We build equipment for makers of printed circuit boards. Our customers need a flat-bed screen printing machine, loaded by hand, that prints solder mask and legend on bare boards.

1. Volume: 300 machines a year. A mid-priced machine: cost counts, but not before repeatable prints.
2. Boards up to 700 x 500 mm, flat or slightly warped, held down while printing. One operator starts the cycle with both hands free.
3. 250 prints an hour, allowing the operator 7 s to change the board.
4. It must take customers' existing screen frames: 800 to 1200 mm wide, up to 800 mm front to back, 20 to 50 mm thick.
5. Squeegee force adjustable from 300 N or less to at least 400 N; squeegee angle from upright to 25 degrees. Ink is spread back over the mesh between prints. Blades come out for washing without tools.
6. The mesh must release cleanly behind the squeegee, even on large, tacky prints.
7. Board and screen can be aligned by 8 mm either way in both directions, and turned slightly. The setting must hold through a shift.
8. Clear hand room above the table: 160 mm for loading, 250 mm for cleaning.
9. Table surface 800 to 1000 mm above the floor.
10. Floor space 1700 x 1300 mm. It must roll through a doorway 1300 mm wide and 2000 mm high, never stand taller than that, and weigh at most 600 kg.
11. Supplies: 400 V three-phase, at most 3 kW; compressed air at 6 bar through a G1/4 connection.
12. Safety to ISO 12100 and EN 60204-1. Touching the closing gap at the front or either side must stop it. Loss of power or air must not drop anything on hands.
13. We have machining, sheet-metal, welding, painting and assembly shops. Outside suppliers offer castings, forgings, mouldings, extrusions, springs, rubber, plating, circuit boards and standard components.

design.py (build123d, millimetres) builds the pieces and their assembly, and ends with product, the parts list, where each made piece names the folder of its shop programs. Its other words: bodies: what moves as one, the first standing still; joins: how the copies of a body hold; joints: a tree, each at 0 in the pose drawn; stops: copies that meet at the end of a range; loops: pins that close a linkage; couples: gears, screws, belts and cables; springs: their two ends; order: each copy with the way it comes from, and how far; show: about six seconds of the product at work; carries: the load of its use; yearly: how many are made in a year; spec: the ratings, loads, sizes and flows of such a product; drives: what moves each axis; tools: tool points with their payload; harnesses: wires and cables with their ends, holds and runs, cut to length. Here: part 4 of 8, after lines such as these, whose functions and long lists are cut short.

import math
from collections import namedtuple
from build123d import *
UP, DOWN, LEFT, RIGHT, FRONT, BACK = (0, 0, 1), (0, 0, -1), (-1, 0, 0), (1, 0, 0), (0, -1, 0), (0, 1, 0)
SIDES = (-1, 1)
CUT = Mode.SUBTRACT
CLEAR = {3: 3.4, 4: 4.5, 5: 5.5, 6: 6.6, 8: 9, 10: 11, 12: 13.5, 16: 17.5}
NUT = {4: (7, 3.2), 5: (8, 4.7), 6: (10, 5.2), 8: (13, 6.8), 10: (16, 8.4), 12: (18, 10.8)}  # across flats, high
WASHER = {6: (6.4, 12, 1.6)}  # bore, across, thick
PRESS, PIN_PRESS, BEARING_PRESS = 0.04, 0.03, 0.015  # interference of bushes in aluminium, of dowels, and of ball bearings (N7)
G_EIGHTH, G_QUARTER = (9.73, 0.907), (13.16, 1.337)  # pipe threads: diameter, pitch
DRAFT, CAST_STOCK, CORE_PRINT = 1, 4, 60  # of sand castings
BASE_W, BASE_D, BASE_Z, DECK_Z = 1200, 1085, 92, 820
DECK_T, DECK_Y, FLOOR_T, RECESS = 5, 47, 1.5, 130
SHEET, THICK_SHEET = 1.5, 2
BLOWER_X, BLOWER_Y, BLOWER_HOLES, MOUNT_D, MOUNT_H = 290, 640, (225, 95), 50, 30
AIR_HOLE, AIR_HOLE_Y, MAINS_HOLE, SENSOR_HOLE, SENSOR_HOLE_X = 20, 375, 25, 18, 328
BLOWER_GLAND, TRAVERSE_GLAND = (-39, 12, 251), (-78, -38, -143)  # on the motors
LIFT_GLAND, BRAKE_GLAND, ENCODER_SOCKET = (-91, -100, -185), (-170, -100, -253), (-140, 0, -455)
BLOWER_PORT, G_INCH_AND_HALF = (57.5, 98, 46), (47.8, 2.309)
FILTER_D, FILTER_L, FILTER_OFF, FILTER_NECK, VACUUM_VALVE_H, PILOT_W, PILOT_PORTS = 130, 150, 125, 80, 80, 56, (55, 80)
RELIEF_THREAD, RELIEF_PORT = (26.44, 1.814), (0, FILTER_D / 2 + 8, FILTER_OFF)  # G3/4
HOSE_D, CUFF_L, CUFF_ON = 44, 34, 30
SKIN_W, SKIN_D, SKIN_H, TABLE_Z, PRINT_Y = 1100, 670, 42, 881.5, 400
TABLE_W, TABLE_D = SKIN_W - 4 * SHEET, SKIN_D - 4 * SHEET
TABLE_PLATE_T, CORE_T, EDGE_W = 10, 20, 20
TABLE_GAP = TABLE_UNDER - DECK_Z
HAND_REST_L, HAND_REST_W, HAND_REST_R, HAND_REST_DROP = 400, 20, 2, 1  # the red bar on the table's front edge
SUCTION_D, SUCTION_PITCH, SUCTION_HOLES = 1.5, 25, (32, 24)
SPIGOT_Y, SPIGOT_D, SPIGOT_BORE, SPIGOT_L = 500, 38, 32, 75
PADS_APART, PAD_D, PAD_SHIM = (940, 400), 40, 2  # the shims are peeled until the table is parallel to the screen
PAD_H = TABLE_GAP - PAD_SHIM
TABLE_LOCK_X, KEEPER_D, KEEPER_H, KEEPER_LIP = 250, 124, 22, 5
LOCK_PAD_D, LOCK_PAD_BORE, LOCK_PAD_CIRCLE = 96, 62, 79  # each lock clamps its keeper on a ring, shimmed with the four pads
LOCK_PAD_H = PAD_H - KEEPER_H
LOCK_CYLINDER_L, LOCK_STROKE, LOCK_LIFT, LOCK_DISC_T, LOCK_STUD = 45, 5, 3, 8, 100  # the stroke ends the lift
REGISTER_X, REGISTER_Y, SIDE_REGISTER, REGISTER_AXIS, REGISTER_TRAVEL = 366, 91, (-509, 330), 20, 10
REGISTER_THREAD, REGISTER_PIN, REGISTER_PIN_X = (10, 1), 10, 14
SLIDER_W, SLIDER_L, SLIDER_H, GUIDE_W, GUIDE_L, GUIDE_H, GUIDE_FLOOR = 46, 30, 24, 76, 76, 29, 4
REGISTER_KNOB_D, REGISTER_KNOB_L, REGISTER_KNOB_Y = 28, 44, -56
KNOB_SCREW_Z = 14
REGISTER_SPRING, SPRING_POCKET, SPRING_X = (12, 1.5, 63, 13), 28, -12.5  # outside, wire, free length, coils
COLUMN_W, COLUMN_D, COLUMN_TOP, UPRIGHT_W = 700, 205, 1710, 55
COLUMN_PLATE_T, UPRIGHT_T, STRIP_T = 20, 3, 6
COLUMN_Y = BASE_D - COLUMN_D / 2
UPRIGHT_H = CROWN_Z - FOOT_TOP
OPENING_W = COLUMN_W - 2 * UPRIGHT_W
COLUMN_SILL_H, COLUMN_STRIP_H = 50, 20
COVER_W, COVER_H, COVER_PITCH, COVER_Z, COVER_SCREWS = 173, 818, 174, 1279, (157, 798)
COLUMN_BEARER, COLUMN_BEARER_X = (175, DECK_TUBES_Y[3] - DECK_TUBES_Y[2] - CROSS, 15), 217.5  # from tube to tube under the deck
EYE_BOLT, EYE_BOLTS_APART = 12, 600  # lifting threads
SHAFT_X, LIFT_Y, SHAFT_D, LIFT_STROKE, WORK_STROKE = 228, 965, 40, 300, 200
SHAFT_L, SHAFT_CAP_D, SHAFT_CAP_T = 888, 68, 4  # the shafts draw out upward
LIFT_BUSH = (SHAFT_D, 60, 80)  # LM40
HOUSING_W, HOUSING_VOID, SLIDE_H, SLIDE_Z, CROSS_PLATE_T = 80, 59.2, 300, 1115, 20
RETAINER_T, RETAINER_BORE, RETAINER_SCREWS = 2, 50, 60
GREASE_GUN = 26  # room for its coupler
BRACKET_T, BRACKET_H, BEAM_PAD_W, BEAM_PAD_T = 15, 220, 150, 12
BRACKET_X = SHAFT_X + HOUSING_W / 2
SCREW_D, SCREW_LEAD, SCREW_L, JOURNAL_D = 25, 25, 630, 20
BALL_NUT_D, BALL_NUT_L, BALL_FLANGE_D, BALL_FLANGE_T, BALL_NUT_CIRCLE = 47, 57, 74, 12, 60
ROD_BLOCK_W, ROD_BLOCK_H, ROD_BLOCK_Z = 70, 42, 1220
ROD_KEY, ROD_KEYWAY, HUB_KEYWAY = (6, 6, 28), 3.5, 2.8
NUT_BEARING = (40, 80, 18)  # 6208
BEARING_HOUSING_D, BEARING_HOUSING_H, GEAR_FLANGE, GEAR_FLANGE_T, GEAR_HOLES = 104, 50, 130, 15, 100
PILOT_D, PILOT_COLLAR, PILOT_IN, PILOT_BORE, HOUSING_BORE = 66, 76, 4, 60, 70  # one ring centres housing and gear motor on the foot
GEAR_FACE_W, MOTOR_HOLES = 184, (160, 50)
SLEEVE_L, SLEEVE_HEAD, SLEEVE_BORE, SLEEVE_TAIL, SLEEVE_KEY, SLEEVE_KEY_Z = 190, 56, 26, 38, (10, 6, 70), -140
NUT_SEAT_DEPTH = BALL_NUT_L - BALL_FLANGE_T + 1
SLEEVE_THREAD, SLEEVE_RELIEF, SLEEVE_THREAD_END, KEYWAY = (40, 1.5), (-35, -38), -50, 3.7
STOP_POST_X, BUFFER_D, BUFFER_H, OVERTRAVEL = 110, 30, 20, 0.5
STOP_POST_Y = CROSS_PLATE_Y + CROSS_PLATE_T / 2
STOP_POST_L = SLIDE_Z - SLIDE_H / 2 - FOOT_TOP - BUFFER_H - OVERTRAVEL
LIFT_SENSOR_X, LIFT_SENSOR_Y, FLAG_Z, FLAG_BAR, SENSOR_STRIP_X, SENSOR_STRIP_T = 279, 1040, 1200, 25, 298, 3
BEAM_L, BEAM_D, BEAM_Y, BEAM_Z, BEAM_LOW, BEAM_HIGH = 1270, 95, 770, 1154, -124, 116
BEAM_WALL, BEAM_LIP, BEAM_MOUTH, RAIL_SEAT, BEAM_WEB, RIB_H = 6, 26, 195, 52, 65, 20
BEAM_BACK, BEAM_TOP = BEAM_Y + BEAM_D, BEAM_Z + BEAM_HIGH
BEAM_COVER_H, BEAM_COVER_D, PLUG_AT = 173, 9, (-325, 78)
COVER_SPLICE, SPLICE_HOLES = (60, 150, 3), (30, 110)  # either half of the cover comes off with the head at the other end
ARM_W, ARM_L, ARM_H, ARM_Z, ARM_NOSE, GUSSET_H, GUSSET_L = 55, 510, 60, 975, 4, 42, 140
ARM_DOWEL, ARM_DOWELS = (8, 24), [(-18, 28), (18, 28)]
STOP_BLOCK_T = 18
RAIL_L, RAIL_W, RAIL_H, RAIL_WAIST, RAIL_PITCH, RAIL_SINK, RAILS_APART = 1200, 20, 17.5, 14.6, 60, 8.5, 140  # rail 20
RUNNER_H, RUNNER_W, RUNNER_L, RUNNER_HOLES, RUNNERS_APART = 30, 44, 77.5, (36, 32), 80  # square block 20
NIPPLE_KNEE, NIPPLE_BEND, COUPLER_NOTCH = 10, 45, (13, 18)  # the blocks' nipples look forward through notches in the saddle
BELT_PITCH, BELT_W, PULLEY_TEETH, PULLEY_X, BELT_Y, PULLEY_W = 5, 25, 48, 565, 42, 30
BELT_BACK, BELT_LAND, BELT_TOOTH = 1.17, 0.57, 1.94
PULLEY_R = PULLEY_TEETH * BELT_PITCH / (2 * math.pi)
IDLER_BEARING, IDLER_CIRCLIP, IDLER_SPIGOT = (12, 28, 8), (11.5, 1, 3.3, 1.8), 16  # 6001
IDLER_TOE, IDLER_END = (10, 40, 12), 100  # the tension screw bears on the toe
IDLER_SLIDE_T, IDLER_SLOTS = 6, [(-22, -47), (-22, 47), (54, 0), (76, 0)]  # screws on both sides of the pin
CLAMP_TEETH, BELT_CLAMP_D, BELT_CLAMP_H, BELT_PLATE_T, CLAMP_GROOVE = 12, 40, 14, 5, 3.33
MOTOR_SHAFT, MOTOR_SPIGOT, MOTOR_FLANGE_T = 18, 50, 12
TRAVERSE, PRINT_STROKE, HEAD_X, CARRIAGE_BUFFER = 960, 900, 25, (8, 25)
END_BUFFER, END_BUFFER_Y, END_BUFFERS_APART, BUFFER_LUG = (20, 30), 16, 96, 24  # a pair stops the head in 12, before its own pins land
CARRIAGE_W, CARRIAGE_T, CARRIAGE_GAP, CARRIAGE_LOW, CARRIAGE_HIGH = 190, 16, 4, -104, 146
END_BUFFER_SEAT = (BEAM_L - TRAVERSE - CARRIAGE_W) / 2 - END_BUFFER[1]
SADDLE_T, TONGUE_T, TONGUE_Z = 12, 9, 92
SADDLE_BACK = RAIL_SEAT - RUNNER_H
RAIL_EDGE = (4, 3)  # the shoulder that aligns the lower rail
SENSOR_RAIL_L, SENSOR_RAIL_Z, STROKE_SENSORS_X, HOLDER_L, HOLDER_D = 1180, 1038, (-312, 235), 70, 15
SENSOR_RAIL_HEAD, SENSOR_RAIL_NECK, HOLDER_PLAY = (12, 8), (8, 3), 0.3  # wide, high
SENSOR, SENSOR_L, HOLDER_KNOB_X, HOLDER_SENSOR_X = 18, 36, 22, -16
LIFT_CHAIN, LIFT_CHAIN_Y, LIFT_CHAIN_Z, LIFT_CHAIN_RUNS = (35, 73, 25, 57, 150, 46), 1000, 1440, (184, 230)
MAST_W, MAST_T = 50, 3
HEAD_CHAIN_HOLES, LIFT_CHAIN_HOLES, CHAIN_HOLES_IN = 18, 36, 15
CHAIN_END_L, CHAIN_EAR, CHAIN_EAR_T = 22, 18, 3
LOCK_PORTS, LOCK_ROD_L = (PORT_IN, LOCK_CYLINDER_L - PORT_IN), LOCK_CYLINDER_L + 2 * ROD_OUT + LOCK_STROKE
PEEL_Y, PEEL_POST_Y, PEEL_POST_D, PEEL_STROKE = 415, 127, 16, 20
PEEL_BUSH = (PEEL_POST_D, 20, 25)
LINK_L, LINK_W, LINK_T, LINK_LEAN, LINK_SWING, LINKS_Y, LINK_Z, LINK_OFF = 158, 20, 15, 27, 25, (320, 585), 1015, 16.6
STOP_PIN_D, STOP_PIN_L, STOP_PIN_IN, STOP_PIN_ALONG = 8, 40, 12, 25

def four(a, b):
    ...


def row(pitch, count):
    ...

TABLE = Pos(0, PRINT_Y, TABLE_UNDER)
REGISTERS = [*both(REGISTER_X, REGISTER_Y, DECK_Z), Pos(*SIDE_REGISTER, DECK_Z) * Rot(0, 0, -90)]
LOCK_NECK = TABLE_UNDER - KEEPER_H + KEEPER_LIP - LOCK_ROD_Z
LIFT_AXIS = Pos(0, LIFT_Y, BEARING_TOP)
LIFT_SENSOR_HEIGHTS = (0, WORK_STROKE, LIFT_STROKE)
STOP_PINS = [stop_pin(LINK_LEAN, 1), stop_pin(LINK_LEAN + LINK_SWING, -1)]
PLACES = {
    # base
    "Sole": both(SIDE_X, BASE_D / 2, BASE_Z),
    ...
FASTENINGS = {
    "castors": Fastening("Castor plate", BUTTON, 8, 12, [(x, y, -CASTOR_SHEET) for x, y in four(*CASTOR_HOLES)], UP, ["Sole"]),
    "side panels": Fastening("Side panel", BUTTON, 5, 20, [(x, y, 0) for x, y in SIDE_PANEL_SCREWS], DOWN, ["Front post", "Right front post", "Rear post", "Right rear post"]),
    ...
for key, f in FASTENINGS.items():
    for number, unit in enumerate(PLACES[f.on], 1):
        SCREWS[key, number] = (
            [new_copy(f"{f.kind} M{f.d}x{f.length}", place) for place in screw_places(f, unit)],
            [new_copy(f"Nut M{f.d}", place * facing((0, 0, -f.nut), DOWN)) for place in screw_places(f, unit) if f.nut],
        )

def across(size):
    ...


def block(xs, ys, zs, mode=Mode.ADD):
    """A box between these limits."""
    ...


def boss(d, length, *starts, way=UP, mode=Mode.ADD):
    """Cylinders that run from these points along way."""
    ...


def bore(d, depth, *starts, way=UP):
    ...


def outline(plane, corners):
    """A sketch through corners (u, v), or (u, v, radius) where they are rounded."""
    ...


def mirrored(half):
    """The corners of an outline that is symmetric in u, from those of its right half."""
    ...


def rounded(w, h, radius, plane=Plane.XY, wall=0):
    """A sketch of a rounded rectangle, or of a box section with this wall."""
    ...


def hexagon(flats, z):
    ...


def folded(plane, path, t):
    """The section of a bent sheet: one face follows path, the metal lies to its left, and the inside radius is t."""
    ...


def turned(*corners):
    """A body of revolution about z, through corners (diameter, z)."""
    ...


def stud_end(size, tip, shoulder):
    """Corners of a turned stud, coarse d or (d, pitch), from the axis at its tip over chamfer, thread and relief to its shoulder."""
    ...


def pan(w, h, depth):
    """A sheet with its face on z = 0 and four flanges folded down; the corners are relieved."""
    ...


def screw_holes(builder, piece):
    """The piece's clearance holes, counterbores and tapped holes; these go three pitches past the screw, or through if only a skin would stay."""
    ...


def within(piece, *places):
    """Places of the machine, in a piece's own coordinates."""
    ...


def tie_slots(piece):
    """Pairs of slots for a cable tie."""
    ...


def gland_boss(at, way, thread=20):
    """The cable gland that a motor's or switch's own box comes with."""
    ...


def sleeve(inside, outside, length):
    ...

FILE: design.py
def make_vacuum_filter():
    port, (near, far) = G_INCH_AND_HALF[0], (FILTER_OFF + z for z in across(FILTER_L))
    with BuildPart() as can:
        turned((0, -20), (port, -20), (port, 0), (56, 0), (56, near), (FILTER_D, near, 8), (FILTER_D, far, 8), (0, far))
        boss(60, FILTER_NECK, (0, 0, FILTER_OFF), way=RIGHT)
        boss(36, 20, RELIEF_PORT, way=FRONT)
        bore(RELIEF_THREAD[0], 16, RELIEF_PORT, way=FRONT)
        bore(20, RELIEF_PORT[1], RELIEF_PORT, way=FRONT)
        bore(port, 22, (FILTER_NECK, 0, FILTER_OFF), way=LEFT)
        bore(SPIGOT_D, FILTER_NECK, (0, 0, FILTER_OFF), way=RIGHT)
        bore(SPIGOT_D, far, (0, 0, -20))
    return can.part


def make_relief_valve():
    with BuildPart() as valve:  # lets cooling air into the blower when a board covers every hole
        turned((0, -12), (RELIEF_THREAD[0], -12), (RELIEF_THREAD[0], 0), (30, 0), (30, 46, 3), (10, 46), (10, 54), (0, 54))
        extrude(hexagon(32, 0), amount=10)
        bore(20, 52, (0, 0, -12))
        for way in (LEFT, RIGHT, FRONT, BACK):
            bore(10, 16, (0, 0, 30), way=way)
    return valve.part

def make_vacuum_valve():
    port, top = G_INCH_AND_HALF[0], VACUUM_VALVE_H
    with BuildPart() as valve:
        extrude(rounded(76, 76, 8), amount=top)
        turned((0, -20), (port, -20), (port, top), (SPIGOT_D, top), (SPIGOT_D, top + 2 + CUFF_ON), (0, top + 2 + CUFF_ON))
        block(across(PILOT_W), (0, 95), (top / 2 - PILOT_W / 2, top / 2 + PILOT_W / 2))  # pilot cylinder
        bore(G_EIGHTH[0], 8, *[(-PILOT_W / 2, y, top / 2) for y in PILOT_PORTS], way=RIGHT)
        Hole(SPIGOT_BORE / 2)
    return valve.part


def make_hose_cuff():
    return sleeve(SPIGOT_D - 0.1, HOSE_D, CUFF_L)


def make_hose_clip():
    with BuildPart() as clip:  # DIN 3017
        Cylinder(HOSE_D / 2 + 0.8, 9)
        boss(8, 22, (HOSE_D / 2 + 4, -11, 0), way=BACK)  # worm
        Hole(HOSE_D / 2)
    return clip.part


def make_exhaust_silencer():
    port = G_INCH_AND_HALF[0]
    with BuildPart() as silencer:
        turned((SPIGOT_D, -20), (port, -20), (port, 0), (56, 0), (56, 15), (80, 15, 4), (80, 150, 4), (SPIGOT_D, 150))
    return silencer.part


def make_blower():
    ring_d, ring_w, motor_d, axis, front = 286, 85, 156, 154, -152
    port_x, port_y, port_z = BLOWER_PORT
    with BuildPart() as blower:
        boss(ring_d, ring_w, (0, front, axis), way=BACK)
        fillet(blower.edges().filter_by(GeomType.CIRCLE), 25)
        boss(motor_d, 209, (0, front + ring_w, axis), way=BACK)
        block(across(78), (-35, 60), (axis, axis + 115))  # terminal box
        block((-36, 25), (-32, 57), (axis + 83, axis + 112), CUT)
        gland_boss(BLOWER_GLAND, LEFT)
        boss(64, 216, *[(s * port_x, port_y, port_z) for s in SIDES], way=FRONT)  # silencers
        bore(G_INCH_AND_HALF[0], 30, *[(s * port_x, port_y, port_z) for s in SIDES], way=FRONT)
        block(across(2 * port_x), across(BLOWER_HOLES[1]), (0, 30))
        block(across(BLOWER_HOLES[0] + 30), across(BLOWER_HOLES[1] + 30), (0, 8))
        screw_holes(blower, "Blower")
    return blower.part


def make_blower_mount():
    with BuildPart() as mount:
        turned((0, -28), (10, -28), (10, 0), (MOUNT_D, 0), (MOUNT_D, MOUNT_H), (10, MOUNT_H), (10, MOUNT_H - 9), (0, MOUNT_H - 9))
    return mount.part


def make_mount_nut():
    return make_nut(10)


# Vacuum table


def make_table_plate():
    with BuildPart() as plate:
        block(across(TABLE_W), across(TABLE_D), (0, TABLE_PLATE_T))
        bore(SPIGOT_BORE, TABLE_PLATE_T, (0, SPIGOT_Y - PRINT_Y, 0))
        with BuildSketch():  # a slot across each register screw
            with Locations(*[TABLE.inverse() * unit * Pos(REGISTER_PIN_X, 0, TABLE_GAP) for unit in REGISTERS]):
                SlotCenterToCenter(3.6 * REGISTER_TRAVEL, REGISTER_PIN + 0.05)
        extrude(amount=7, mode=CUT)
        screw_holes(plate, "Table plate")
    return plate.part


def table_edge(w, d):
    with BuildPart() as edge:
        block(across(w), across(d), (0, CORE_T))
    return edge.part


def make_table_long_edge():
    return table_edge(TABLE_W, EDGE_W)


def make_table_side_edge():
    return table_edge(EDGE_W, TABLE_D - 2 * EDGE_W)


def make_table_core():
    cell, columns, rows = 80, 15, 7
    pitch = cell * math.sin(math.pi / 3)
    with BuildPart() as core:
        with BuildSketch():
            Rectangle(TABLE_W - 2 * EDGE_W - 1, TABLE_D - 2 * EDGE_W - 1)
            with HexLocations(cell / 2, columns, rows):
                RegularPolygon(cell / 2 - 0.4, 6, major_radius=False, mode=CUT)
        extrude(amount=CORE_T)
        with BuildSketch():  # vents from cell to cell
            with GridLocations(pitch, 1, columns, 1):
                Rectangle(16, rows * cell)
            with Locations((0, SPIGOT_Y - PRINT_Y)):
                Rectangle((columns - 1) * pitch, 40)
        extrude(amount=CORE_T / 2, mode=CUT)
    return core.part


def make_table_skin():
    with BuildPart() as skin:
        pan(SKIN_W, SKIN_D, SKIN_H)
        with Locations(*[Pos(0, -PRINT_Y, -TABLE_Z) * unit for unit in REGISTERS]):
            Box(GUIDE_W + 5 * REGISTER_TRAVEL, 2 * GUIDE_L, 2 * TABLE_GAP, mode=CUT)
        with GridLocations(SUCTION_PITCH, SUCTION_PITCH, *SUCTION_HOLES):
            Hole(SUCTION_D / 2, SHEET)
    return skin.part


def make_suction_spigot():
    with BuildPart() as spigot:
        turned((SPIGOT_BORE, 0), (68, 0), (68, -6), (SPIGOT_D, -6), (SPIGOT_D, 3 - SPIGOT_L), (SPIGOT_D - 2, -SPIGOT_L), (SPIGOT_BORE, -SPIGOT_L))
        screw_holes(spigot, "Suction spigot")
    return spigot.part


def make_hand_rest():
    with BuildPart() as rest:
        extrude(rounded(HAND_REST_W, HAND_REST_W, HAND_REST_R, Plane.YZ), amount=HAND_REST_L / 2, both=True)
    return rest.part


def make_table_pad():
    with BuildPart() as pad:
        boss(PAD_D, PAD_H)
        chamfer(pad.edges().sort_by(Axis.Z)[-1], 1)
        screw_holes(pad, "Table pad")
    return pad.part


def make_pad_shim():
    return sleeve(CLEAR[8], PAD_D, PAD_SHIM)


def make_lock_pad():
    with BuildPart() as pad:
        turned((LOCK_PAD_BORE, 0), (LOCK_PAD_D, 0), (LOCK_PAD_D, LOCK_PAD_H - 0.5), (LOCK_PAD_D - 1, LOCK_PAD_H), (LOCK_PAD_BORE + 1, LOCK_PAD_H), (LOCK_PAD_BORE, LOCK_PAD_H - 0.5))
        screw_holes(pad, "Lock pad")
    return pad.part


def make_lock_shim():
    with BuildPart() as shim:
        turned((LOCK_PAD_BORE, 0), (LOCK_PAD_D, 0), (LOCK_PAD_D, PAD_SHIM), (LOCK_PAD_BORE, PAD_SHIM))
        screw_holes(shim, "Lock shim")
    return shim.part


def make_keeper():
    with BuildPart() as keeper:
        turned((50, 0), (KEEPER_D - 1, 0), (KEEPER_D, 0.5), (KEEPER_D, KEEPER_H - 0.5), (KEEPER_D - 1, KEEPER_H), (96, KEEPER_H), (96, KEEPER_LIP), (50, KEEPER_LIP))
        screw_holes(keeper, "Keeper")
    return keeper.part


def make_lock_disc():
    under, top = LOCK_NECK, LOCK_NECK + LOCK_DISC_T
    with BuildPart() as disc:
        turned((8, 0), (16, 0), (16, under), (63, under), (64, under + 0.5), (64, top - 0.5), (63, top), (8, top))
    return disc.part


def make_lock_cylinder():
    return compact_cylinder("Lock cylinder", LOCK_CYLINDER_L, LOCK_CYLINDER_L, LOCK_PORTS)


def make_lock_piston():
    with BuildPart() as rod:  # hollow, and out at both ends
        boss(16, LOCK_ROD_L, way=DOWN)
        bore(8.4, LOCK_ROD_L, way=DOWN)
        for s in SIDES:  # spanner flats
            block((s * 7, s * 8), across(16), (-LOCK_ROD_L, 6 - LOCK_ROD_L), CUT)
    return rod.part


def make_draw_stud():
    return threaded_rod(8, LOCK_STUD)  # set in the disc with thread locker; two nuts under the cylinder draw it tight


def make_draw_nut():
    return make_nut(8)


def make_register_guide():
    with BuildPart() as guide:
        extrude(rounded(GUIDE_W, GUIDE_L, 3), amount=GUIDE_H)
        extrude(rounded(SLIDER_W + 0.1, SLIDER_L + 2 * REGISTER_TRAVEL, 5.5, Plane.XY.offset(GUIDE_FLOOR)), amount=GUIDE_H, mode=CUT)
        bore(REGISTER_THREAD[0] + 0.1, GUIDE_L, (0, 0, REGISTER_AXIS), way=FRONT)
        bore(8.1, GUIDE_L, (0, 0, REGISTER_AXIS), way=BACK)
        screw_holes(guide, "Register guide")
    return guide.part


def make_register_slider():
    with BuildPart() as slider:
        extrude(rounded(SLIDER_W, SLIDER_L, 6), amount=SLIDER_H)
        bore(REGISTER_THREAD[0], SLIDER_L, (0, -SLIDER_L / 2, REGISTER_AXIS - GUIDE_FLOOR), way=BACK)
        bore(REGISTER_PIN - PIN_PRESS, SLIDER_H, (REGISTER_PIN_X, 0, 0))
        bore(REGISTER_SPRING[0] + 0.8, SPRING_POCKET, (SPRING_X, SLIDER_L / 2, REGISTER_AXIS - GUIDE_FLOOR), way=FRONT)
    return slider.part


def make_register_pin():
    return dowel(REGISTER_PIN, 28)


def make_register_spring():
    outside, wire = REGISTER_SPRING[:2]
    return sleeve(outside - 2 * wire, outside, SPRING_POCKET + REGISTER_TRAVEL)


def make_register_screw():
    d, wall, end = REGISTER_THREAD[0], -GUIDE_L / 2, SLIDER_L / 2 + REGISTER_TRAVEL - 0.5
    stub, seat, tip = REGISTER_KNOB_Y - 32, REGISTER_KNOB_Y, 10 - wall
    with BuildPart() as screw:
        turned((0, stub), (d - 1, stub), (d - 0.06, stub + 0.5), (d - 0.06, seat), (16, seat), (16, wall), (d, wall), (d, end - 1), (8, end), (8, tip - 1), (6, tip), (0, tip))
        block(across(d), (d / 2 - 1, d), [seat - KNOB_SCREW_Z + z for z in across(10)], CUT)  # flat for the knob's set screw
        screw_holes(screw, "Register screw")
    return screw.part


def make_register_knob():
    with BuildPart() as knob:
        boss(REGISTER_KNOB_D, REGISTER_KNOB_L)
        chamfer(knob.edges().filter_by(GeomType.CIRCLE), 1.5)
        bore(REGISTER_THREAD[0], 33)
        bore(5, REGISTER_KNOB_D, (0, 0, KNOB_SCREW_Z), way=FRONT)
        screw_holes(knob, "Register knob")
    return knob.part


def make_knob_set_screw():
    return set_screw(5, 8)


def make_register_nut():
    with BuildPart() as nut:  # ISO 7040
        add(make_nut(8))
        turned((8, NUT[8][1]), (12.2, NUT[8][1]), (10.4, 9.2), (8, 9.2))
    return nut.part


# Column


def make_column_foot():
    with BuildPart() as foot:
        extrude(rounded(COLUMN_W, COLUMN_D, 2 * UPRIGHT_T), amount=COLUMN_PLATE_T)
        bore(PILOT_D, COLUMN_PLATE_T, (0, LIFT_Y - COLUMN_Y, 0))
        bore(SHAFT_D, COLUMN_PLATE_T, *[(s * SHAFT_X, LIFT_Y - COLUMN_Y, 0) for s in SIDES])
        bore(SENSOR_HOLE, COLUMN_PLATE_T, (SENSOR_HOLE_X, LIFT_CHAIN_Y - COLUMN_Y, 0))
        bore(8, COLUMN_PLATE_T, *[(s * STOP_POST_X, STOP_POST_Y - COLUMN_Y, 0) for s in SIDES])
        screw_holes(foot, "Column foot")
    return foot.part


def make_column_bearer():
    with BuildPart() as bearer:
        extrude(rounded(*COLUMN_BEARER[:2], 3), amount=COLUMN_BEARER[2])
        screw_holes(bearer, "Column bearer")
    return bearer.part


def make_column_crown():
    with BuildPart() as crown:
        extrude(rounded(COLUMN_W, COLUMN_D, 2 * UPRIGHT_T), amount=COLUMN_PLATE_T)
        bore(8, 14, *[(s * STOP_POST_X, STOP_POST_Y - COLUMN_Y, 0) for s in SIDES])
        bore(EYE_BOLT, COLUMN_PLATE_T, *[(x, 0, 0) for x in across(EYE_BOLTS_APART)])
        bore(SHAFT_D, COLUMN_PLATE_T, *[(s * SHAFT_X, LIFT_Y - COLUMN_Y, 0) for s in SIDES])
        screw_holes(crown, "Column crown")
    return crown.part


def upright(piece):
    front, back = across(COLUMN_D)
    with BuildPart() as channel:
        extrude(folded(Plane.XY, [(-UPRIGHT_W, front), (0, front), (0, back), (-UPRIGHT_W, back)], UPRIGHT_T), amount=UPRIGHT_H)
        screw_holes(channel, piece)
    return channel.part


def make_left_upright():
    return upright("Left upright")


def make_right_upright():
    return upright("Right upright")


def column_bar(piece, height):
    with BuildPart() as bar:
        block(across(OPENING_W), (0, STRIP_T), (0, height))
        screw_holes(bar, piece)
    return bar.part


def make_column_sill():
    return column_bar("Column sill", COLUMN_SILL_H)


def make_column_strip():
    return column_bar("Column strip", COLUMN_STRIP_H)


def flat_cover(piece, w, h):
    with BuildPart() as cover:
        extrude(rounded(w, h, 1.5), amount=SHEET)
        screw_holes(cover, piece)
    return cover.part


def make_column_cover():
    return flat_cover("Column cover", COVER_W, COVER_H)


def make_column_back():
    return flat_cover("Column back", COLUMN_W - 20, UPRIGHT_H - 2)


def make_sensor_strip():
    with BuildPart() as strip:
        block((0, SENSOR_STRIP_T), (-16, BASE_D - UPRIGHT_T - LIFT_SENSOR_Y), (-25, LIFT_STROKE + 25))
        bore(12, SENSOR_STRIP_T, *[(0, 0, z) for z in LIFT_SENSOR_HEIGHTS], way=RIGHT)
    return strip.part


def make_lift_sensor():
    with BuildPart() as sensor:
        boss(12, 42)
        extrude(hexagon(17, SENSOR_STRIP_X - LIFT_SENSOR_X), amount=-4)  # lock nut
    return sensor.part


def make_lift_flag():
    with BuildPart() as flag:
        block((-50, 0), (0, FLAG_BAR), across(FLAG_BAR))
        screw_holes(flag, "Lift flag")
    return flag.part


# Lift


def make_lift_shaft():
    with BuildPart() as shaft:
        boss(SHAFT_D - 0.04, SHAFT_L)
        chamfer(shaft.edges().filter_by(GeomType.CIRCLE), 2)
        screw_holes(shaft, "Lift shaft")
    return shaft.part


def make_shaft_cap():
    with BuildPart() as cap:
        boss(SHAFT_CAP_D, SHAFT_CAP_T)
        screw_holes(cap, "Shaft cap")
    return cap.part


def make_bush_housing():
    with BuildPart() as housing:
        extrude(rounded(HOUSING_W, HOUSING_W, 1), amount=SLIDE_H / 2, both=True)
        Hole(HOUSING_VOID / 2)
        for s in SIDES:
            bore(LIFT_BUSH[1] - PRESS, LIFT_BUSH[2], (0, 0, s * SLIDE_H / 2), way=(0, 0, -s))
        bore(6, HOUSING_W, way=BACK)  # grease for both bushes
        screw_holes(housing, "Bush housing")
    return housing.part


def make_grease_nipple():
    with BuildPart() as nipple:
        extrude(hexagon(7, 0), amount=3)
        turned(*shank(6, 5.5), (6, 3), (4.9, 4.4), (4.9, 5.8), (6.5, 6.8), (6.5, 7.9), (3.2, 10.5), (0, 10.5))
        bore(2.5, 8.5, (0, 0, 3), way=DOWN)
    return nipple.part


def make_lift_bush():
    return sleeve(*LIFT_BUSH)


def make_bush_retainer():
    with BuildPart() as retainer:  # keeps a ball bush against its shoulder
        extrude(rounded(HOUSING_W - 4, HOUSING_W - 4, 8), amount=RETAINER_T)
        bore(RETAINER_BORE, RETAINER_T)
        screw_holes(retainer, "Bush retainer")
    return retainer.part


def make_cross_plate():
    with BuildPart() as plate:
        block(across(2 * BRACKET_X), (0, CROSS_PLATE_T), across(SLIDE_H))
        bore(GREASE_GUN, CROSS_PLATE_T, *[(s * SHAFT_X, 0, 0) for s in SIDES], way=BACK)
        screw_holes(plate, "Cross plate")
    return plate.part


def make_lift_bracket():
    with BuildPart() as bracket:
        block((0, BRACKET_T), (BEAM_BACK + BEAM_PAD_T - LIFT_Y, HOUSING_W / 2), across(BRACKET_H))
        screw_holes(bracket, "Lift bracket")
    return bracket.part


def make_beam_pad():
    with BuildPart() as pad:
        block((-8, BEAM_PAD_W), (0, BEAM_PAD_T), across(BRACKET_H))
        screw_holes(pad, "Beam pad")
    return pad.part


def make_rod_block():
    with BuildPart() as top:
        block(across(ROD_BLOCK_W), (-28, HOUSING_W / 2), (0, ROD_BLOCK_H))
        bore(JOURNAL_D, ROD_BLOCK_H)
        block((0, JOURNAL_D / 2 + HUB_KEYWAY), across(ROD_KEY[0]), (0, ROD_BLOCK_H), CUT)  # keyway, DIN 6885
        bore(8, 28, (0, 0, ROD_BLOCK_H / 2), way=FRONT)
        screw_holes(top, "Rod block")
    return top.part


def make_lift_rod():
    with BuildPart() as rod:
        turned((0, -SCREW_L), (SCREW_D - 2, -SCREW_L), (SCREW_D, 1 - SCREW_L), (SCREW_D, 0), (JOURNAL_D, 0), (JOURNAL_D, 53), (0, 53))
        block(across(JOURNAL_D), (1 - JOURNAL_D / 2, -JOURNAL_D), (12, 30), CUT)  # flat for the set screw
        with BuildSketch(Plane(*within("Lift rod", *PLACES["Rod key"]))):
            SlotOverall(ROD_KEY[2], ROD_KEY[0])
        extrude(amount=ROD_KEY[1], mode=CUT)
    return rod.part


def make_rod_key():
    return parallel_key(*ROD_KEY)


def make_rod_lock_nut():
    return slotted_nut(JOURNAL_D, 32, 9)  # KMK 4


def make_rod_set_screw():
    return set_screw(8, 20)


def make_ball_nut():
    pilot, low = BALL_NUT_D - 0.02, BALL_FLANGE_T - BALL_NUT_L  # g6
    with BuildPart() as nut:
        turned((SCREW_D, low), (pilot, low), (pilot, 0), (BALL_FLANGE_D, 0), (BALL_FLANGE_D, BALL_FLANGE_T), (SCREW_D, BALL_FLANGE_T))
        Box(BALL_FLANGE_D, 56, 2 * BALL_NUT_L, mode=Mode.INTERSECT)
        bore(6, 8, (BALL_FLANGE_D / 2, 0, BALL_FLANGE_T / 2), way=LEFT)
        screw_holes(nut, "Ball nut")
    return nut.part


def make_nut_sleeve():
    seat, d, (key_w, _, key_l) = NUT_BEARING[0] + 0.01, SLEEVE_THREAD[0], SLEEVE_KEY  # k5
    upper, lower = SLEEVE_RELIEF
    tail = [(SLEEVE_TAIL - 2, -SLEEVE_L), (SLEEVE_TAIL - 0.02, 2 - SLEEVE_L), (SLEEVE_TAIL - 0.02, SLEEVE_THREAD_END)]
    threaded = [(d, SLEEVE_THREAD_END + 1), (d, lower), (d - 2.3, lower), (d - 2.3, upper)]
    head = [(seat, upper), (seat, 0), (50, 0), (50, 2), (66, 2), (66, 12), (BALL_FLANGE_D, 12), (BALL_FLANGE_D, SLEEVE_HEAD)]
    floor = SLEEVE_HEAD - NUT_SEAT_DEPTH
    nut_seat = [(BALL_NUT_D + 2, SLEEVE_HEAD), (BALL_NUT_D, SLEEVE_HEAD - 1), (BALL_NUT_D, floor), (SLEEVE_BORE, floor)]  # H7
    with BuildPart() as quill:
        turned((SLEEVE_BORE, -SLEEVE_L), *tail, *threaded, *head, *nut_seat)
        with BuildSketch(Plane(LIFT_AXIS.inverse() * PLACES["Sleeve key"][0])):
            SlotOverall(key_l, key_w)
        extrude(amount=10, mode=CUT)
        screw_holes(quill, "Nut sleeve")
    return quill.part


def make_sleeve_key():
    return parallel_key(*SLEEVE_KEY)


def make_sleeve_lock_nut():
    return slotted_nut(NUT_BEARING[0], 58, 11)  # KMK 8


def race(bearing):
    return bearing[0] + 0.32 * (bearing[1] - bearing[0])


def make_nut_bearing_inner():
    return sleeve(NUT_BEARING[0], race(NUT_BEARING), NUT_BEARING[2])


def make_nut_bearing_outer():
    return sleeve(race(NUT_BEARING) + 0.1, *NUT_BEARING[1:])


def make_bearing_housing():
    with BuildPart() as housing:
        extrude(rounded(GEAR_FLANGE, GEAR_FLANGE, 12), amount=GEAR_FLANGE_T, taper=DRAFT)
        boss(BEARING_HOUSING_D, BEARING_HOUSING_H)
        bore(HOUSING_BORE, BEARING_HOUSING_H)
        bore(PILOT_COLLAR, PILOT_IN + 0.2)
        bore(NUT_BEARING[1], 2 * NUT_BEARING[2], (0, 0, BEARING_HOUSING_H), way=DOWN)
        screw_holes(housing, "Bearing housing")
    return housing.part


def make_bearing_cap():
    with BuildPart() as cap:
        boss(BEARING_HOUSING_D, 6)
        bore(HOUSING_BORE, 6)
        screw_holes(cap, "Bearing cap")
    return cap.part


def make_pilot_ring():
    spigot, collar, low = PILOT_D - 0.04, PILOT_COLLAR - 0.04, -COLUMN_PLATE_T - PILOT_IN
    with BuildPart() as ring:
        turned((PILOT_BORE, low), (spigot - 2, low), (spigot, low + 1), (spigot, 0), (collar, 0), (collar, PILOT_IN - 1), (collar - 2, PILOT_IN), (PILOT_BORE, PILOT_IN))
    return ring.part


def make_lift_motor_case():
    offset, motor_d, case = -140, 156, 125
    with BuildPart() as motor:
        extrude(rounded(GEAR_FACE_W, GEAR_FLANGE, 12, Plane.XY.offset(DECK_T)), amount=-20 - DECK_T)
        extrude(rounded(GEAR_FLANGE - offset, GEAR_FLANGE, 40, Plane((offset / 2, 0, -20))), amount=20 - case)
        with BuildSketch(Plane((offset, 0, -case))):  # finned stator
            Circle(0.44 * motor_d)
            with PolarLocations(0.45 * motor_d, 24):
                Rectangle(15, 3)
        extrude(amount=-180)
        boss(motor_d, 140, (offset, 0, -case - 180), way=DOWN)  # cowl over brake, fan and encoder
        block((offset - 49, offset + 49), (-60, -124), (-case - 30, -case - 128))  # terminal box
        extrude(outline(Plane.XZ.offset(80), [(-94, -158), (-150, -158), (-150, -205), (-186, -205), (-186, -250), (-94, -250)]), amount=41, dir=FRONT, mode=CUT)
        gland_boss(LIFT_GLAND, RIGHT)
        gland_boss(BRAKE_GLAND, DOWN, 12)
        boss(12, 10, ENCODER_SOCKET)
        bore(48, case + DECK_T, (0, 0, DECK_T), way=DOWN)
        bore(PILOT_D, PILOT_IN + 0.5, (0, 0, DECK_T), way=DOWN)
        bore(55.2, case - 7.8, (0, 0, -3.9), way=DOWN)
        screw_holes(motor, "Lift motor case")
    return motor.part


def make_lift_motor_shaft():
    with BuildPart() as shaft:
        turned((SLEEVE_TAIL, -6), (SLEEVE_TAIL + 2, -4), (55, -4), (55, -121), (SLEEVE_TAIL, -121))
        block((0, SLEEVE_TAIL / 2 + 2.5), across(SLEEVE_KEY[0]), (0, -125), CUT)
    return shaft.part


def make_stop_post():
    with BuildPart() as stop:
        turned(*stud_end(8, -11, 0), (24, 0), (25, 0.5), (25, STOP_POST_L - 0.5), (24, STOP_POST_L), (0, STOP_POST_L))
        bore(8, 25, (0, 0, STOP_POST_L), way=DOWN)
        bore(6, 30, (0, -15, STOP_POST_L / 2), way=BACK)  # for a tommy bar
    return stop.part


def buffer(d, height, stud, stud_l):
    with BuildPart() as rubber:
        turned((0, -stud_l), (stud, -stud_l), (stud, 0), (d, 0), (d, height, 2), (0, height))
    return rubber.part


def make_lift_buffer():
    return buffer(BUFFER_D, BUFFER_H, 8, 20)


def make_landing_stop():
    with BuildPart() as stop:  # it gives less than the clamp rails stand over the table
        turned(*shank(8, 20), (BUFFER_D, 0), (BUFFER_D, BUFFER_H - 2), (BUFFER_D - 3, BUFFER_H - 2), (BUFFER_D - 3, BUFFER_H), (0, BUFFER_H))
    return stop.part


def chain_band(radius, high, runs):
    """A chain's side view: its bend round the origin toward -x, its two runs toward +x."""
    with BuildSketch() as band:
        Circle(radius + high / 2)
        Circle(radius - high / 2, mode=CUT)
        Rectangle(2 * radius, 3 * radius, align=(Align.MIN, Align.CENTER), mode=CUT)
        for s, run in zip(SIDES, runs):
            with Locations((run / 2, s * radius)):
                Rectangle(run, high)
    return band.sketch


def drag_chain(piece, sizes, runs, screwed_end):
    high, wide, room_high, room_wide, radius, pitch = sizes
    bent = round(math.pi * radius / pitch)
    links = [Pos((k + 0.5) * pitch, s * radius) for s, run in zip(SIDES, runs) for k in range(int(run / pitch) - 1)]
    links += [Rot(0, 0, 180 * (k + 0.5) / bent) * Pos(0, radius) for k in range(bent)]
    with BuildPart() as chain:
        extrude(chain_band(radius, high, runs), amount=wide / 2, both=True)
        extrude(chain_band(radius, room_high, runs), amount=room_wide / 2, both=True, mode=CUT)
        with Locations(*links):
            Box(0.45 * pitch, 1.5 * high, room_wide, mode=CUT)  # windows between the cross bars
            with Locations(*[(0, 0, z) for z in across(wide)]):
                Box(1.5, 1.5 * high, 2, mode=CUT)  # joints of the side links
        block((runs[screwed_end] - 2 * CHAIN_HOLES_IN, runs[screwed_end]), sorted((0, SIDES[screwed_end] * radius)), across(room_wide), CUT)  # this end's bracket lies open
        screw_holes(chain, piece)
    return chain.part


def make_lift_chain():
    return drag_chain("Lift chain", LIFT_CHAIN, LIFT_CHAIN_RUNS, 1)


def chain_end(piece, sizes):
    """A bracket whose cheeks take the last link, with an ear for a screw on each side."""
    high, cheek, ear = sizes[0] + 1, sizes[1] / 2 + 0.3, sizes[1] / 2 + CHAIN_EAR
    with BuildPart() as bracket:
        extrude(outline(Plane.YZ, mirrored([(ear, 0), (ear, CHAIN_EAR_T), (cheek + 2, CHAIN_EAR_T), (cheek + 2, high), (cheek, high), (cheek, 0.7)])), amount=CHAIN_END_L / 2, both=True)
        screw_holes(bracket, piece)
    return bracket.part


def make_lift_chain_end():
    return chain_end("Lift chain end", LIFT_CHAIN)


def make_chain_bracket():
    reach = LIFT_CHAIN_Y - BEAM_BACK
    with BuildPart() as bracket:
        extrude(folded(Plane.XY.offset(-48), [(0, reach + LIFT_CHAIN[1] / 2), (0, MAST_T), (-48, MAST_T)], MAST_T), amount=78)
        block((-48, MAST_T), (0, 50), (-48, -30), CUT)  # room for the sensor box
        tie_slots("Chain bracket")
        screw_holes(bracket, "Chain bracket")
    return bracket.part


# Beam


def beam_section():
    """The corners of the beam's section, and those of its closed cells, which resist twist."""
    low, high, lip = BEAM_LOW + BEAM_WALL, BEAM_HIGH - BEAM_WALL, BEAM_MOUTH / 2
    rib_in, rib_out = (RAILS_APART / 2 + v for v in across(RIB_H))
    edge_z, edge_y = -rib_out - RAIL_EDGE[0], RAIL_SEAT - RAIL_EDGE[1]

    def side(s, outside, wall, *flank):  # from the back round one lip to the web
        front = [(BEAM_D, outside, 1.5), (0, outside, 1.5), (0, s * lip), (BEAM_LIP, s * lip), (BEAM_LIP, wall, 2), (BEAM_WEB, wall, 2)]
        return [*front, *flank, (RAIL_SEAT, s * rib_out), (RAIL_SEAT, s * rib_in), (BEAM_WEB, s * rib_in, 2)]

    lower = side(-1, BEAM_LOW, low, (BEAM_WEB, edge_z, 2), (edge_y, edge_z), (edge_y, -rib_out))
    upper = side(1, BEAM_HIGH, high, (BEAM_WEB, rib_out, 2))
    y0, y1 = BEAM_WEB + BEAM_WALL, BEAM_D - BEAM_WALL
    cells = [[(y0, z0, 3), (y1, z0, 3), (y1, z1, 3), (y0, z1, 3)] for z0, z1 in ((low + 14, -rib_out), (-rib_in, rib_in), (rib_out, high - 12))]
    return lower + upper[::-1], cells


def make_beam():
    section, cells = beam_section()
    with BuildPart() as beam:
        extrude(outline(Plane.YZ, section), amount=BEAM_L / 2, both=True)
        for cell in cells:
            extrude(outline(Plane.YZ, cell), amount=BEAM_L / 2, both=True, mode=CUT)
        bore(MOTOR_SPIGOT, BEAM_D - BEAM_WEB, (PULLEY_X, BEAM_WEB, 0), way=BACK)
        screw_holes(beam, "Beam")
    return beam.part


def end_block(piece):
    foot = ARM_Z - BEAM_Z
    with BuildPart() as end:
        extrude(outline(Plane.YZ, [(0, foot), (BEAM_D - 27, foot, 6), (BEAM_D, BEAM_LOW, 6), (BEAM_D, BEAM_HIGH + 2, 2), (0, BEAM_HIGH + 2, 2)]), amount=ARM_W / 2, both=True)
        bore(ARM_DOWEL[0] + 0.03, ARM_DOWEL[1] / 2 + 2, *[(x, 0, foot + z) for x, z in ARM_DOWELS], way=BACK)
        screw_holes(end, piece)
    return end.part


def make_left_end_block():
    return end_block("Left end block")


def make_right_end_block():
    return end_block("Right end block")


def make_stop_block():
    deep = (SHEET, RAIL_SEAT - RAIL_EDGE[1] - 0.5)
    with BuildPart() as stop:
        block((-STOP_BLOCK_T, 0), deep, across(BEAM_MOUTH - 2))
        for s, z in zip(SIDES, across(END_BUFFERS_APART)):
            block((-END_BUFFER_SEAT, 0), deep, [z + v for v in across(BUFFER_LUG)])
            bore(6, 19, (-END_BUFFER_SEAT, END_BUFFER_Y, z), way=RIGHT)
            block((-STOP_BLOCK_T, 0), (0, BEAM_COVER_D + 0.5), (s * (BEAM_COVER_H / 2 - 5), s * (BEAM_COVER_H / 2 + 1)), CUT)  # room for the cover's flange
        screw_holes(stop, "Stop block")
    return stop.part


def make_end_buffer():
    return buffer(*END_BUFFER, 6, 15)


def beam_cover(piece, side):
    low, high = across(BEAM_COVER_H)
    with BuildPart() as cover:
        section = folded(Plane.YZ.offset(side * BEAM_L / 4), [(BEAM_COVER_D, high), (0, high), (0, low), (BEAM_COVER_D, low)], SHEET)
        extrude(section, amount=BEAM_L / 4 - 0.5, both=True)
        if side * PLUG_AT[0] > 0:
            bore(8, SHEET, (PLUG_AT[0], 0, PLUG_AT[1]), way=BACK)
        screw_holes(cover, piece)
    return cover.part


def make_beam_cover():
    return beam_cover("Beam cover", -1)


def make_right_beam_cover():
    return beam_cover("Right beam cover", 1)


def make_cover_splice():
    with BuildPart() as splice:
        extrude(rounded(*COVER_SPLICE[:2], 3), amount=COVER_SPLICE[2])
        screw_holes(splice, "Cover splice")
    return splice.part


def make_grease_plug():
    with BuildPart() as plug:
        turned((0, -5), (7.5, -5), (9.5, -SHEET), (8, -SHEET), (8, 0), (11, 0), (11, 1.5, 1), (0, 1.5))
    return plug.part


def arm(piece, side):
    middle = PEEL_Y - BEAM_Y
    with BuildPart() as bar:
        extrude(outline(Plane.YZ, [(-ARM_L, 0), (0, 0), (0, ARM_H + GUSSET_H), (-GUSSET_L, ARM_H, 40), (-ARM_L, ARM_H)]), amount=ARM_W / 2, both=True)
        fillet(bar.edges().filter_by(Axis.Z).group_by(Axis.Y)[0], ARM_NOSE)
        bore(PEEL_BUSH[1], ARM_H, *[(0, middle + y, 0) for y in row(PEEL_POST_Y, 3)])
        bore(ARM_DOWEL[0] - PIN_PRESS, ARM_DOWEL[1] / 2 + 2, *[(x, 0, z) for x, z in ARM_DOWELS], way=FRONT)
        bore(STOP_PIN_D - PIN_PRESS, STOP_PIN_IN + 2, *[(side * ARM_W / 2, y - BEAM_Y, z - ARM_Z) for y, z in STOP_PINS], way=(-side, 0, 0))
        bore(8, 18, *[(side * ARM_W / 2, y - BEAM_Y, LINK_Z - ARM_Z) for y in LINKS_Y], way=(-side, 0, 0))
        screw_holes(bar, piece)
    return bar.part


def make_left_arm():
    return arm("Left arm", -1)


def make_right_arm():
    return arm("Right arm", 1)


def make_arm_dowel():
    return dowel(*ARM_DOWEL)


def rail_section(play):
    w, waist = RAIL_W / 2 + play, RAIL_WAIST / 2 + play
    return outline(Plane.YZ, mirrored([(w, 0), (w, 0.45 * RAIL_H), (waist, 0.58 * RAIL_H), (waist, 0.68 * RAIL_H), (w, 0.8 * RAIL_H), (w, RAIL_H + play)]))


def make_traverse_rail():
    with BuildPart() as rail:
        extrude(rail_section(0), amount=RAIL_L / 2, both=True)
        screw_holes(rail, "Traverse rail")
    return rail.part


def make_runner_block():
    with BuildPart() as runner:
        block(across(50.5), across(RUNNER_W), (4.6, RUNNER_H))
        block(across(RUNNER_L), across(RUNNER_W - 1), (4.6, RUNNER_H - 1))  # end caps and wipers
        extrude(rail_section(0.05), amount=RUNNER_L / 2, both=True, mode=CUT)
        bore(6, 7.5, (RUNNER_L / 2, 0, RUNNER_H - 6), way=LEFT)
        bore(5, 6, *[(x, y, RUNNER_H) for x, y in four(*RUNNER_HOLES)], way=DOWN)
    return runner.part


def make_angled_nipple():
    head = [(0, 0), (3, 0), (3, 4), (2.45, 5), (2.45, 6.3), (3.25, 7.3), (3.25, 8.4), (1.6, 11), (0, 11)]
    knee = Pos(0, 0, NIPPLE_KNEE) * Rot(0, NIPPLE_BEND, 0)
    with BuildPart() as nipple:
        extrude(hexagon(9, 0), amount=NIPPLE_KNEE + 3)
        split(bisect_by=Plane(knee).offset(3), keep=Keep.BOTTOM)
        turned(*shank(6, 5.5), (0, 0))
        revolve(outline(Plane(knee * Plane.XZ.location), head), Axis(knee))
        bore(2.5, 8.5, (0, 0, 3), way=DOWN)
    return nipple.part

def coupler_notches():
    """A sketch of the room for the grease gun at each block's nipple."""
    with BuildSketch(Plane.XZ) as notches:
        with GridLocations(CARRIAGE_W, RAILS_APART, 2, 2):
            RectangleRounded(2 * COUPLER_NOTCH[0], COUPLER_NOTCH[1], 6)
    return notches.sketch


def make_saddle():
    with BuildPart() as saddle:
        block(across(CARRIAGE_W), (-CARRIAGE_GAP, SADDLE_BACK), across(2 * TONGUE_Z + TONGUE_T))
        block(across(CARRIAGE_W), (-CARRIAGE_GAP, SADDLE_BACK - SADDLE_T), across(2 * TONGUE_Z - TONGUE_T), CUT)  # the cover passes here
        extrude(coupler_notches(), amount=-SADDLE_BACK, mode=CUT)
        for s in SIDES:
            bore(4, 10, *[(s * CARRIAGE_W / 2, 2, z) for z in across(2 * TONGUE_Z)], way=(-s, 0, 0))
        screw_holes(saddle, "Saddle")
    return saddle.part


def make_carriage_buffer():
    return buffer(*CARRIAGE_BUFFER, 4, 8)


def tooth(u):
    """A belt tooth about u: (along the belt, inward from the pitch line)."""
    return [(u - 1.8, BELT_LAND), (u - 0.8, BELT_LAND + BELT_TOOTH), (u + 0.8, BELT_LAND + BELT_TOOTH), (u + 1.8, BELT_LAND)]


def belt_point(s, inward):
    """The point s along the belt, which starts under the idler and runs to the drive pulley."""
    run, wrap, r = 2 * PULLEY_X, math.pi * PULLEY_R, PULLEY_R - inward
    back, s = divmod(s, run + wrap)
    turn = max(s - run, 0) / PULLEY_R
    x, y = min(s, run) + r * math.sin(turn), -r * math.cos(turn)
    return (run - x, -y) if back else (x, y)


def make_traverse_belt():
    teeth = 4 * PULLEY_X // BELT_PITCH + PULLEY_TEETH
    inside = Wire.make_polygon([belt_point(*p) for k in range(teeth) for p in tooth((k + 0.5) * BELT_PITCH)])
    with BuildPart() as belt:
        with BuildSketch(mode=Mode.PRIVATE) as back:
            with Locations((PULLEY_X, 0)):
                SlotCenterToCenter(2 * PULLEY_X, 2 * (PULLEY_R + BELT_BACK))
        extrude(Pos(0, 0, -BELT_W / 2) * Face(back.wire(), [inside]), amount=BELT_W, dir=UP, clean=False)
    return belt.part


def make_belt_clamp():
    half = CLAMP_GROOVE * math.tan(math.radians(30))
    with BuildPart() as clamp:
        block(across(CLAMP_TEETH * BELT_PITCH), (0, BELT_CLAMP_D), (BELT_LAND, BELT_CLAMP_H))
        with BuildSketch(Plane.XZ):  # vee grooves for the belt's teeth
            with Locations((0, BELT_LAND)), GridLocations(BELT_PITCH, 1, CLAMP_TEETH, 1):
                Polygon((-half, 0), (half, 0), (0, CLAMP_GROOVE), align=None)
        extrude(amount=-BELT_CLAMP_D, mode=CUT)
        screw_holes(clamp, "Belt clamp")
    return clamp.part


def make_belt_plate():
    with BuildPart() as plate:
        extrude(rounded(CLAMP_TEETH * BELT_PITCH, BELT_CLAMP_D - 0.6, 2), amount=BELT_PLATE_T)
        screw_holes(plate, "Belt plate")
    return plate.part


def pulley_rim():
    """Teeth and flanges of a 5M pulley."""
    groove = [(PULLEY_R - inward, u) for u, inward in ((-2.1, 0), (-0.9, BELT_LAND + BELT_TOOTH + 0.2), (0.9, BELT_LAND + BELT_TOOTH + 0.2), (2.1, 0))]
    with BuildSketch() as teeth:
        Circle(PULLEY_R - BELT_LAND)
        with PolarLocations(0, PULLEY_TEETH, 180 / PULLEY_TEETH):
            Polygon(*groove[::-1], align=None, mode=CUT)
    extrude(teeth.sketch, amount=PULLEY_W / 2, both=True)
    boss(2 * PULLEY_R + 7, 1.5, (0, 0, -PULLEY_W / 2), (0, 0, PULLEY_W / 2 - 1.5))


def make_drive_pulley():
    with BuildPart() as pulley:
        pulley_rim()
        boss(40, 7, (0, 0, -PULLEY_W / 2), way=DOWN)
        Hole(MOTOR_SHAFT / 2)
        block(across(6), (0, MOTOR_SHAFT / 2 + 2.8), across(2 * PULLEY_W), CUT)  # keyway 6
    return pulley.part


def make_idler_pulley():
    with BuildPart() as pulley:
        pulley_rim()
        Hole(IDLER_BEARING[1] / 2 - 2)
        bore(IDLER_BEARING[1] - BEARING_PRESS, IDLER_BEARING[2], (0, 0, -PULLEY_W / 2), (0, 0, PULLEY_W / 2 - IDLER_BEARING[2]))
    return pulley.part


def make_idler_bearing_inner():
    return sleeve(IDLER_BEARING[0], race(IDLER_BEARING), IDLER_BEARING[2])


def make_idler_bearing_outer():
    return sleeve(race(IDLER_BEARING) + 0.1, *IDLER_BEARING[1:])


def make_idler_pin():
    (low, high), seat, spigot, back = across(PULLEY_W), IDLER_BEARING[0] - 0.01, IDLER_SPIGOT - 0.05, BELT_Y - BEAM_WEB + 0.5
    face, (groove, t, *_) = BELT_Y - BEAM_WEB + IDLER_SLIDE_T, IDLER_CIRCLIP
    root = [(0, back), (spigot - 4, back), (spigot, back + 2), (spigot, face), (22, face), (22, low - 1), (16, low - 1), (16, low)]  # welded from behind
    with BuildPart() as pin:
        turned(*root, (seat, low), (seat, high), (groove, high), (groove, high + t + 0.1), (seat, high + t + 0.1), (seat, high + 3), (seat - 1, high + 3.5), (0, high + 3.5))
    return pin.part


def make_idler_circlip():
    return circlip(*IDLER_CIRCLIP)


def idler_slide_outline():
    half = [(IDLER_END, IDLER_TOE[1] / 2), (40, IDLER_TOE[1] / 2, 20), (-6, 56, 8), (-36, 56, 6)]
    return outline(Plane.XY, [*half, *((x, -y, *radius) for x, y, *radius in reversed(half))])


def make_idler_slide():
    with BuildPart() as slide:
        extrude(idler_slide_outline(), amount=IDLER_SLIDE_T)
        bore(IDLER_SPIGOT, IDLER_SLIDE_T)
        with BuildSketch():  # slots for the belt's tension
            with Locations(*IDLER_SLOTS):
                SlotCenterToCenter(10, CLEAR[6])
        extrude(amount=IDLER_SLIDE_T, mode=CUT)
    return slide.part


def make_idler_toe():
    thick, wide, high = IDLER_TOE
    with BuildPart() as toe:
        block((-thick, 0), across(wide), (0, high))
    return toe.part


def make_slide_washer():
    return sleeve(*WASHER[6])


def make_tension_lug():
    with BuildPart() as lug:
        block(across(16), across(40), (0, 19))
        screw_holes(lug, "Tension lug")
    return lug.part


def make_traverse_motor_case():
    with BuildPart() as motor:
        extrude(rounded(124, RAILS_APART + 24, 10), amount=-MOTOR_FLANGE_T)
        turned((0, 28), (MOTOR_SPIGOT, 28), (MOTOR_SPIGOT, -1), (116, -1), (116, -85), (108, -85), (108, -205), (124, -205), (124, -255, 8), (0, -255))
        with Locations((0, 0, -145)), PolarLocations(56, 24):
            Box(10, 2.5, 120)  # fins
        block((-50, -96), across(76), (-105, -181))  # terminal box
        block((-63, -93), (-35, 22), (-108, -178), CUT)
        gland_boss(TRAVERSE_GLAND, FRONT)
        bore(24.2, 80, (0, 0, 28), way=DOWN)
        screw_holes(motor, "Traverse motor case")
    return motor.part


def make_traverse_motor_shaft():
    shoulder, end = BEAM_D - BELT_Y - PULLEY_W / 2 - 7, BEAM_D - BELT_Y + PULLEY_W / 2 - 0.5
    with BuildPart() as shaft:
        turned((0, -51.9), (24, -51.9), (24, shoulder), (MOTOR_SHAFT, shoulder), (MOTOR_SHAFT, end), (0, end))
        block(across(6), (MOTOR_SHAFT / 2 - 3.5, MOTOR_SHAFT / 2 + 2.5), (shoulder + 3, end - 3))  # key 6 x 6
        screw_holes(shaft, "Traverse motor shaft")
    return shaft.part


def make_pulley_washer():
    return sleeve(CLEAR[6], 26, 1.5)


def sensor_rail_section(play=0):
    (head, high), (neck, neck_high) = SENSOR_RAIL_HEAD, SENSOR_RAIL_NECK
    half = [(0, neck), (-neck_high, neck), (-neck_high, head), (-high - play, head)]
    return [(y, s * (wide + play) / 2) for s in SIDES for y, wide in half[::-s]]


def make_sensor_rail():
    with BuildPart() as rail:
        extrude(outline(Plane.YZ, sensor_rail_section()), amount=SENSOR_RAIL_L / 2, both=True)
        screw_holes(rail, "Sensor rail")
    return rail.part


def make_sensor_holder():
    with BuildPart() as holder:
        block(across(HOLDER_L), (-HOLDER_D, -HOLDER_PLAY), across(20))
        extrude(outline(Plane.YZ, sensor_rail_section(HOLDER_PLAY)), amount=HOLDER_L / 2, both=True, mode=CUT)
        bore(5, HOLDER_D, (HOLDER_KNOB_X, -HOLDER_D, 0), way=BACK)
        bore(3, HOLDER_D, *[(HOLDER_SENSOR_X + x, -HOLDER_D, z) for x, z, _ in FASTENINGS["stroke sensors"].seats], way=BACK)
    return holder.part
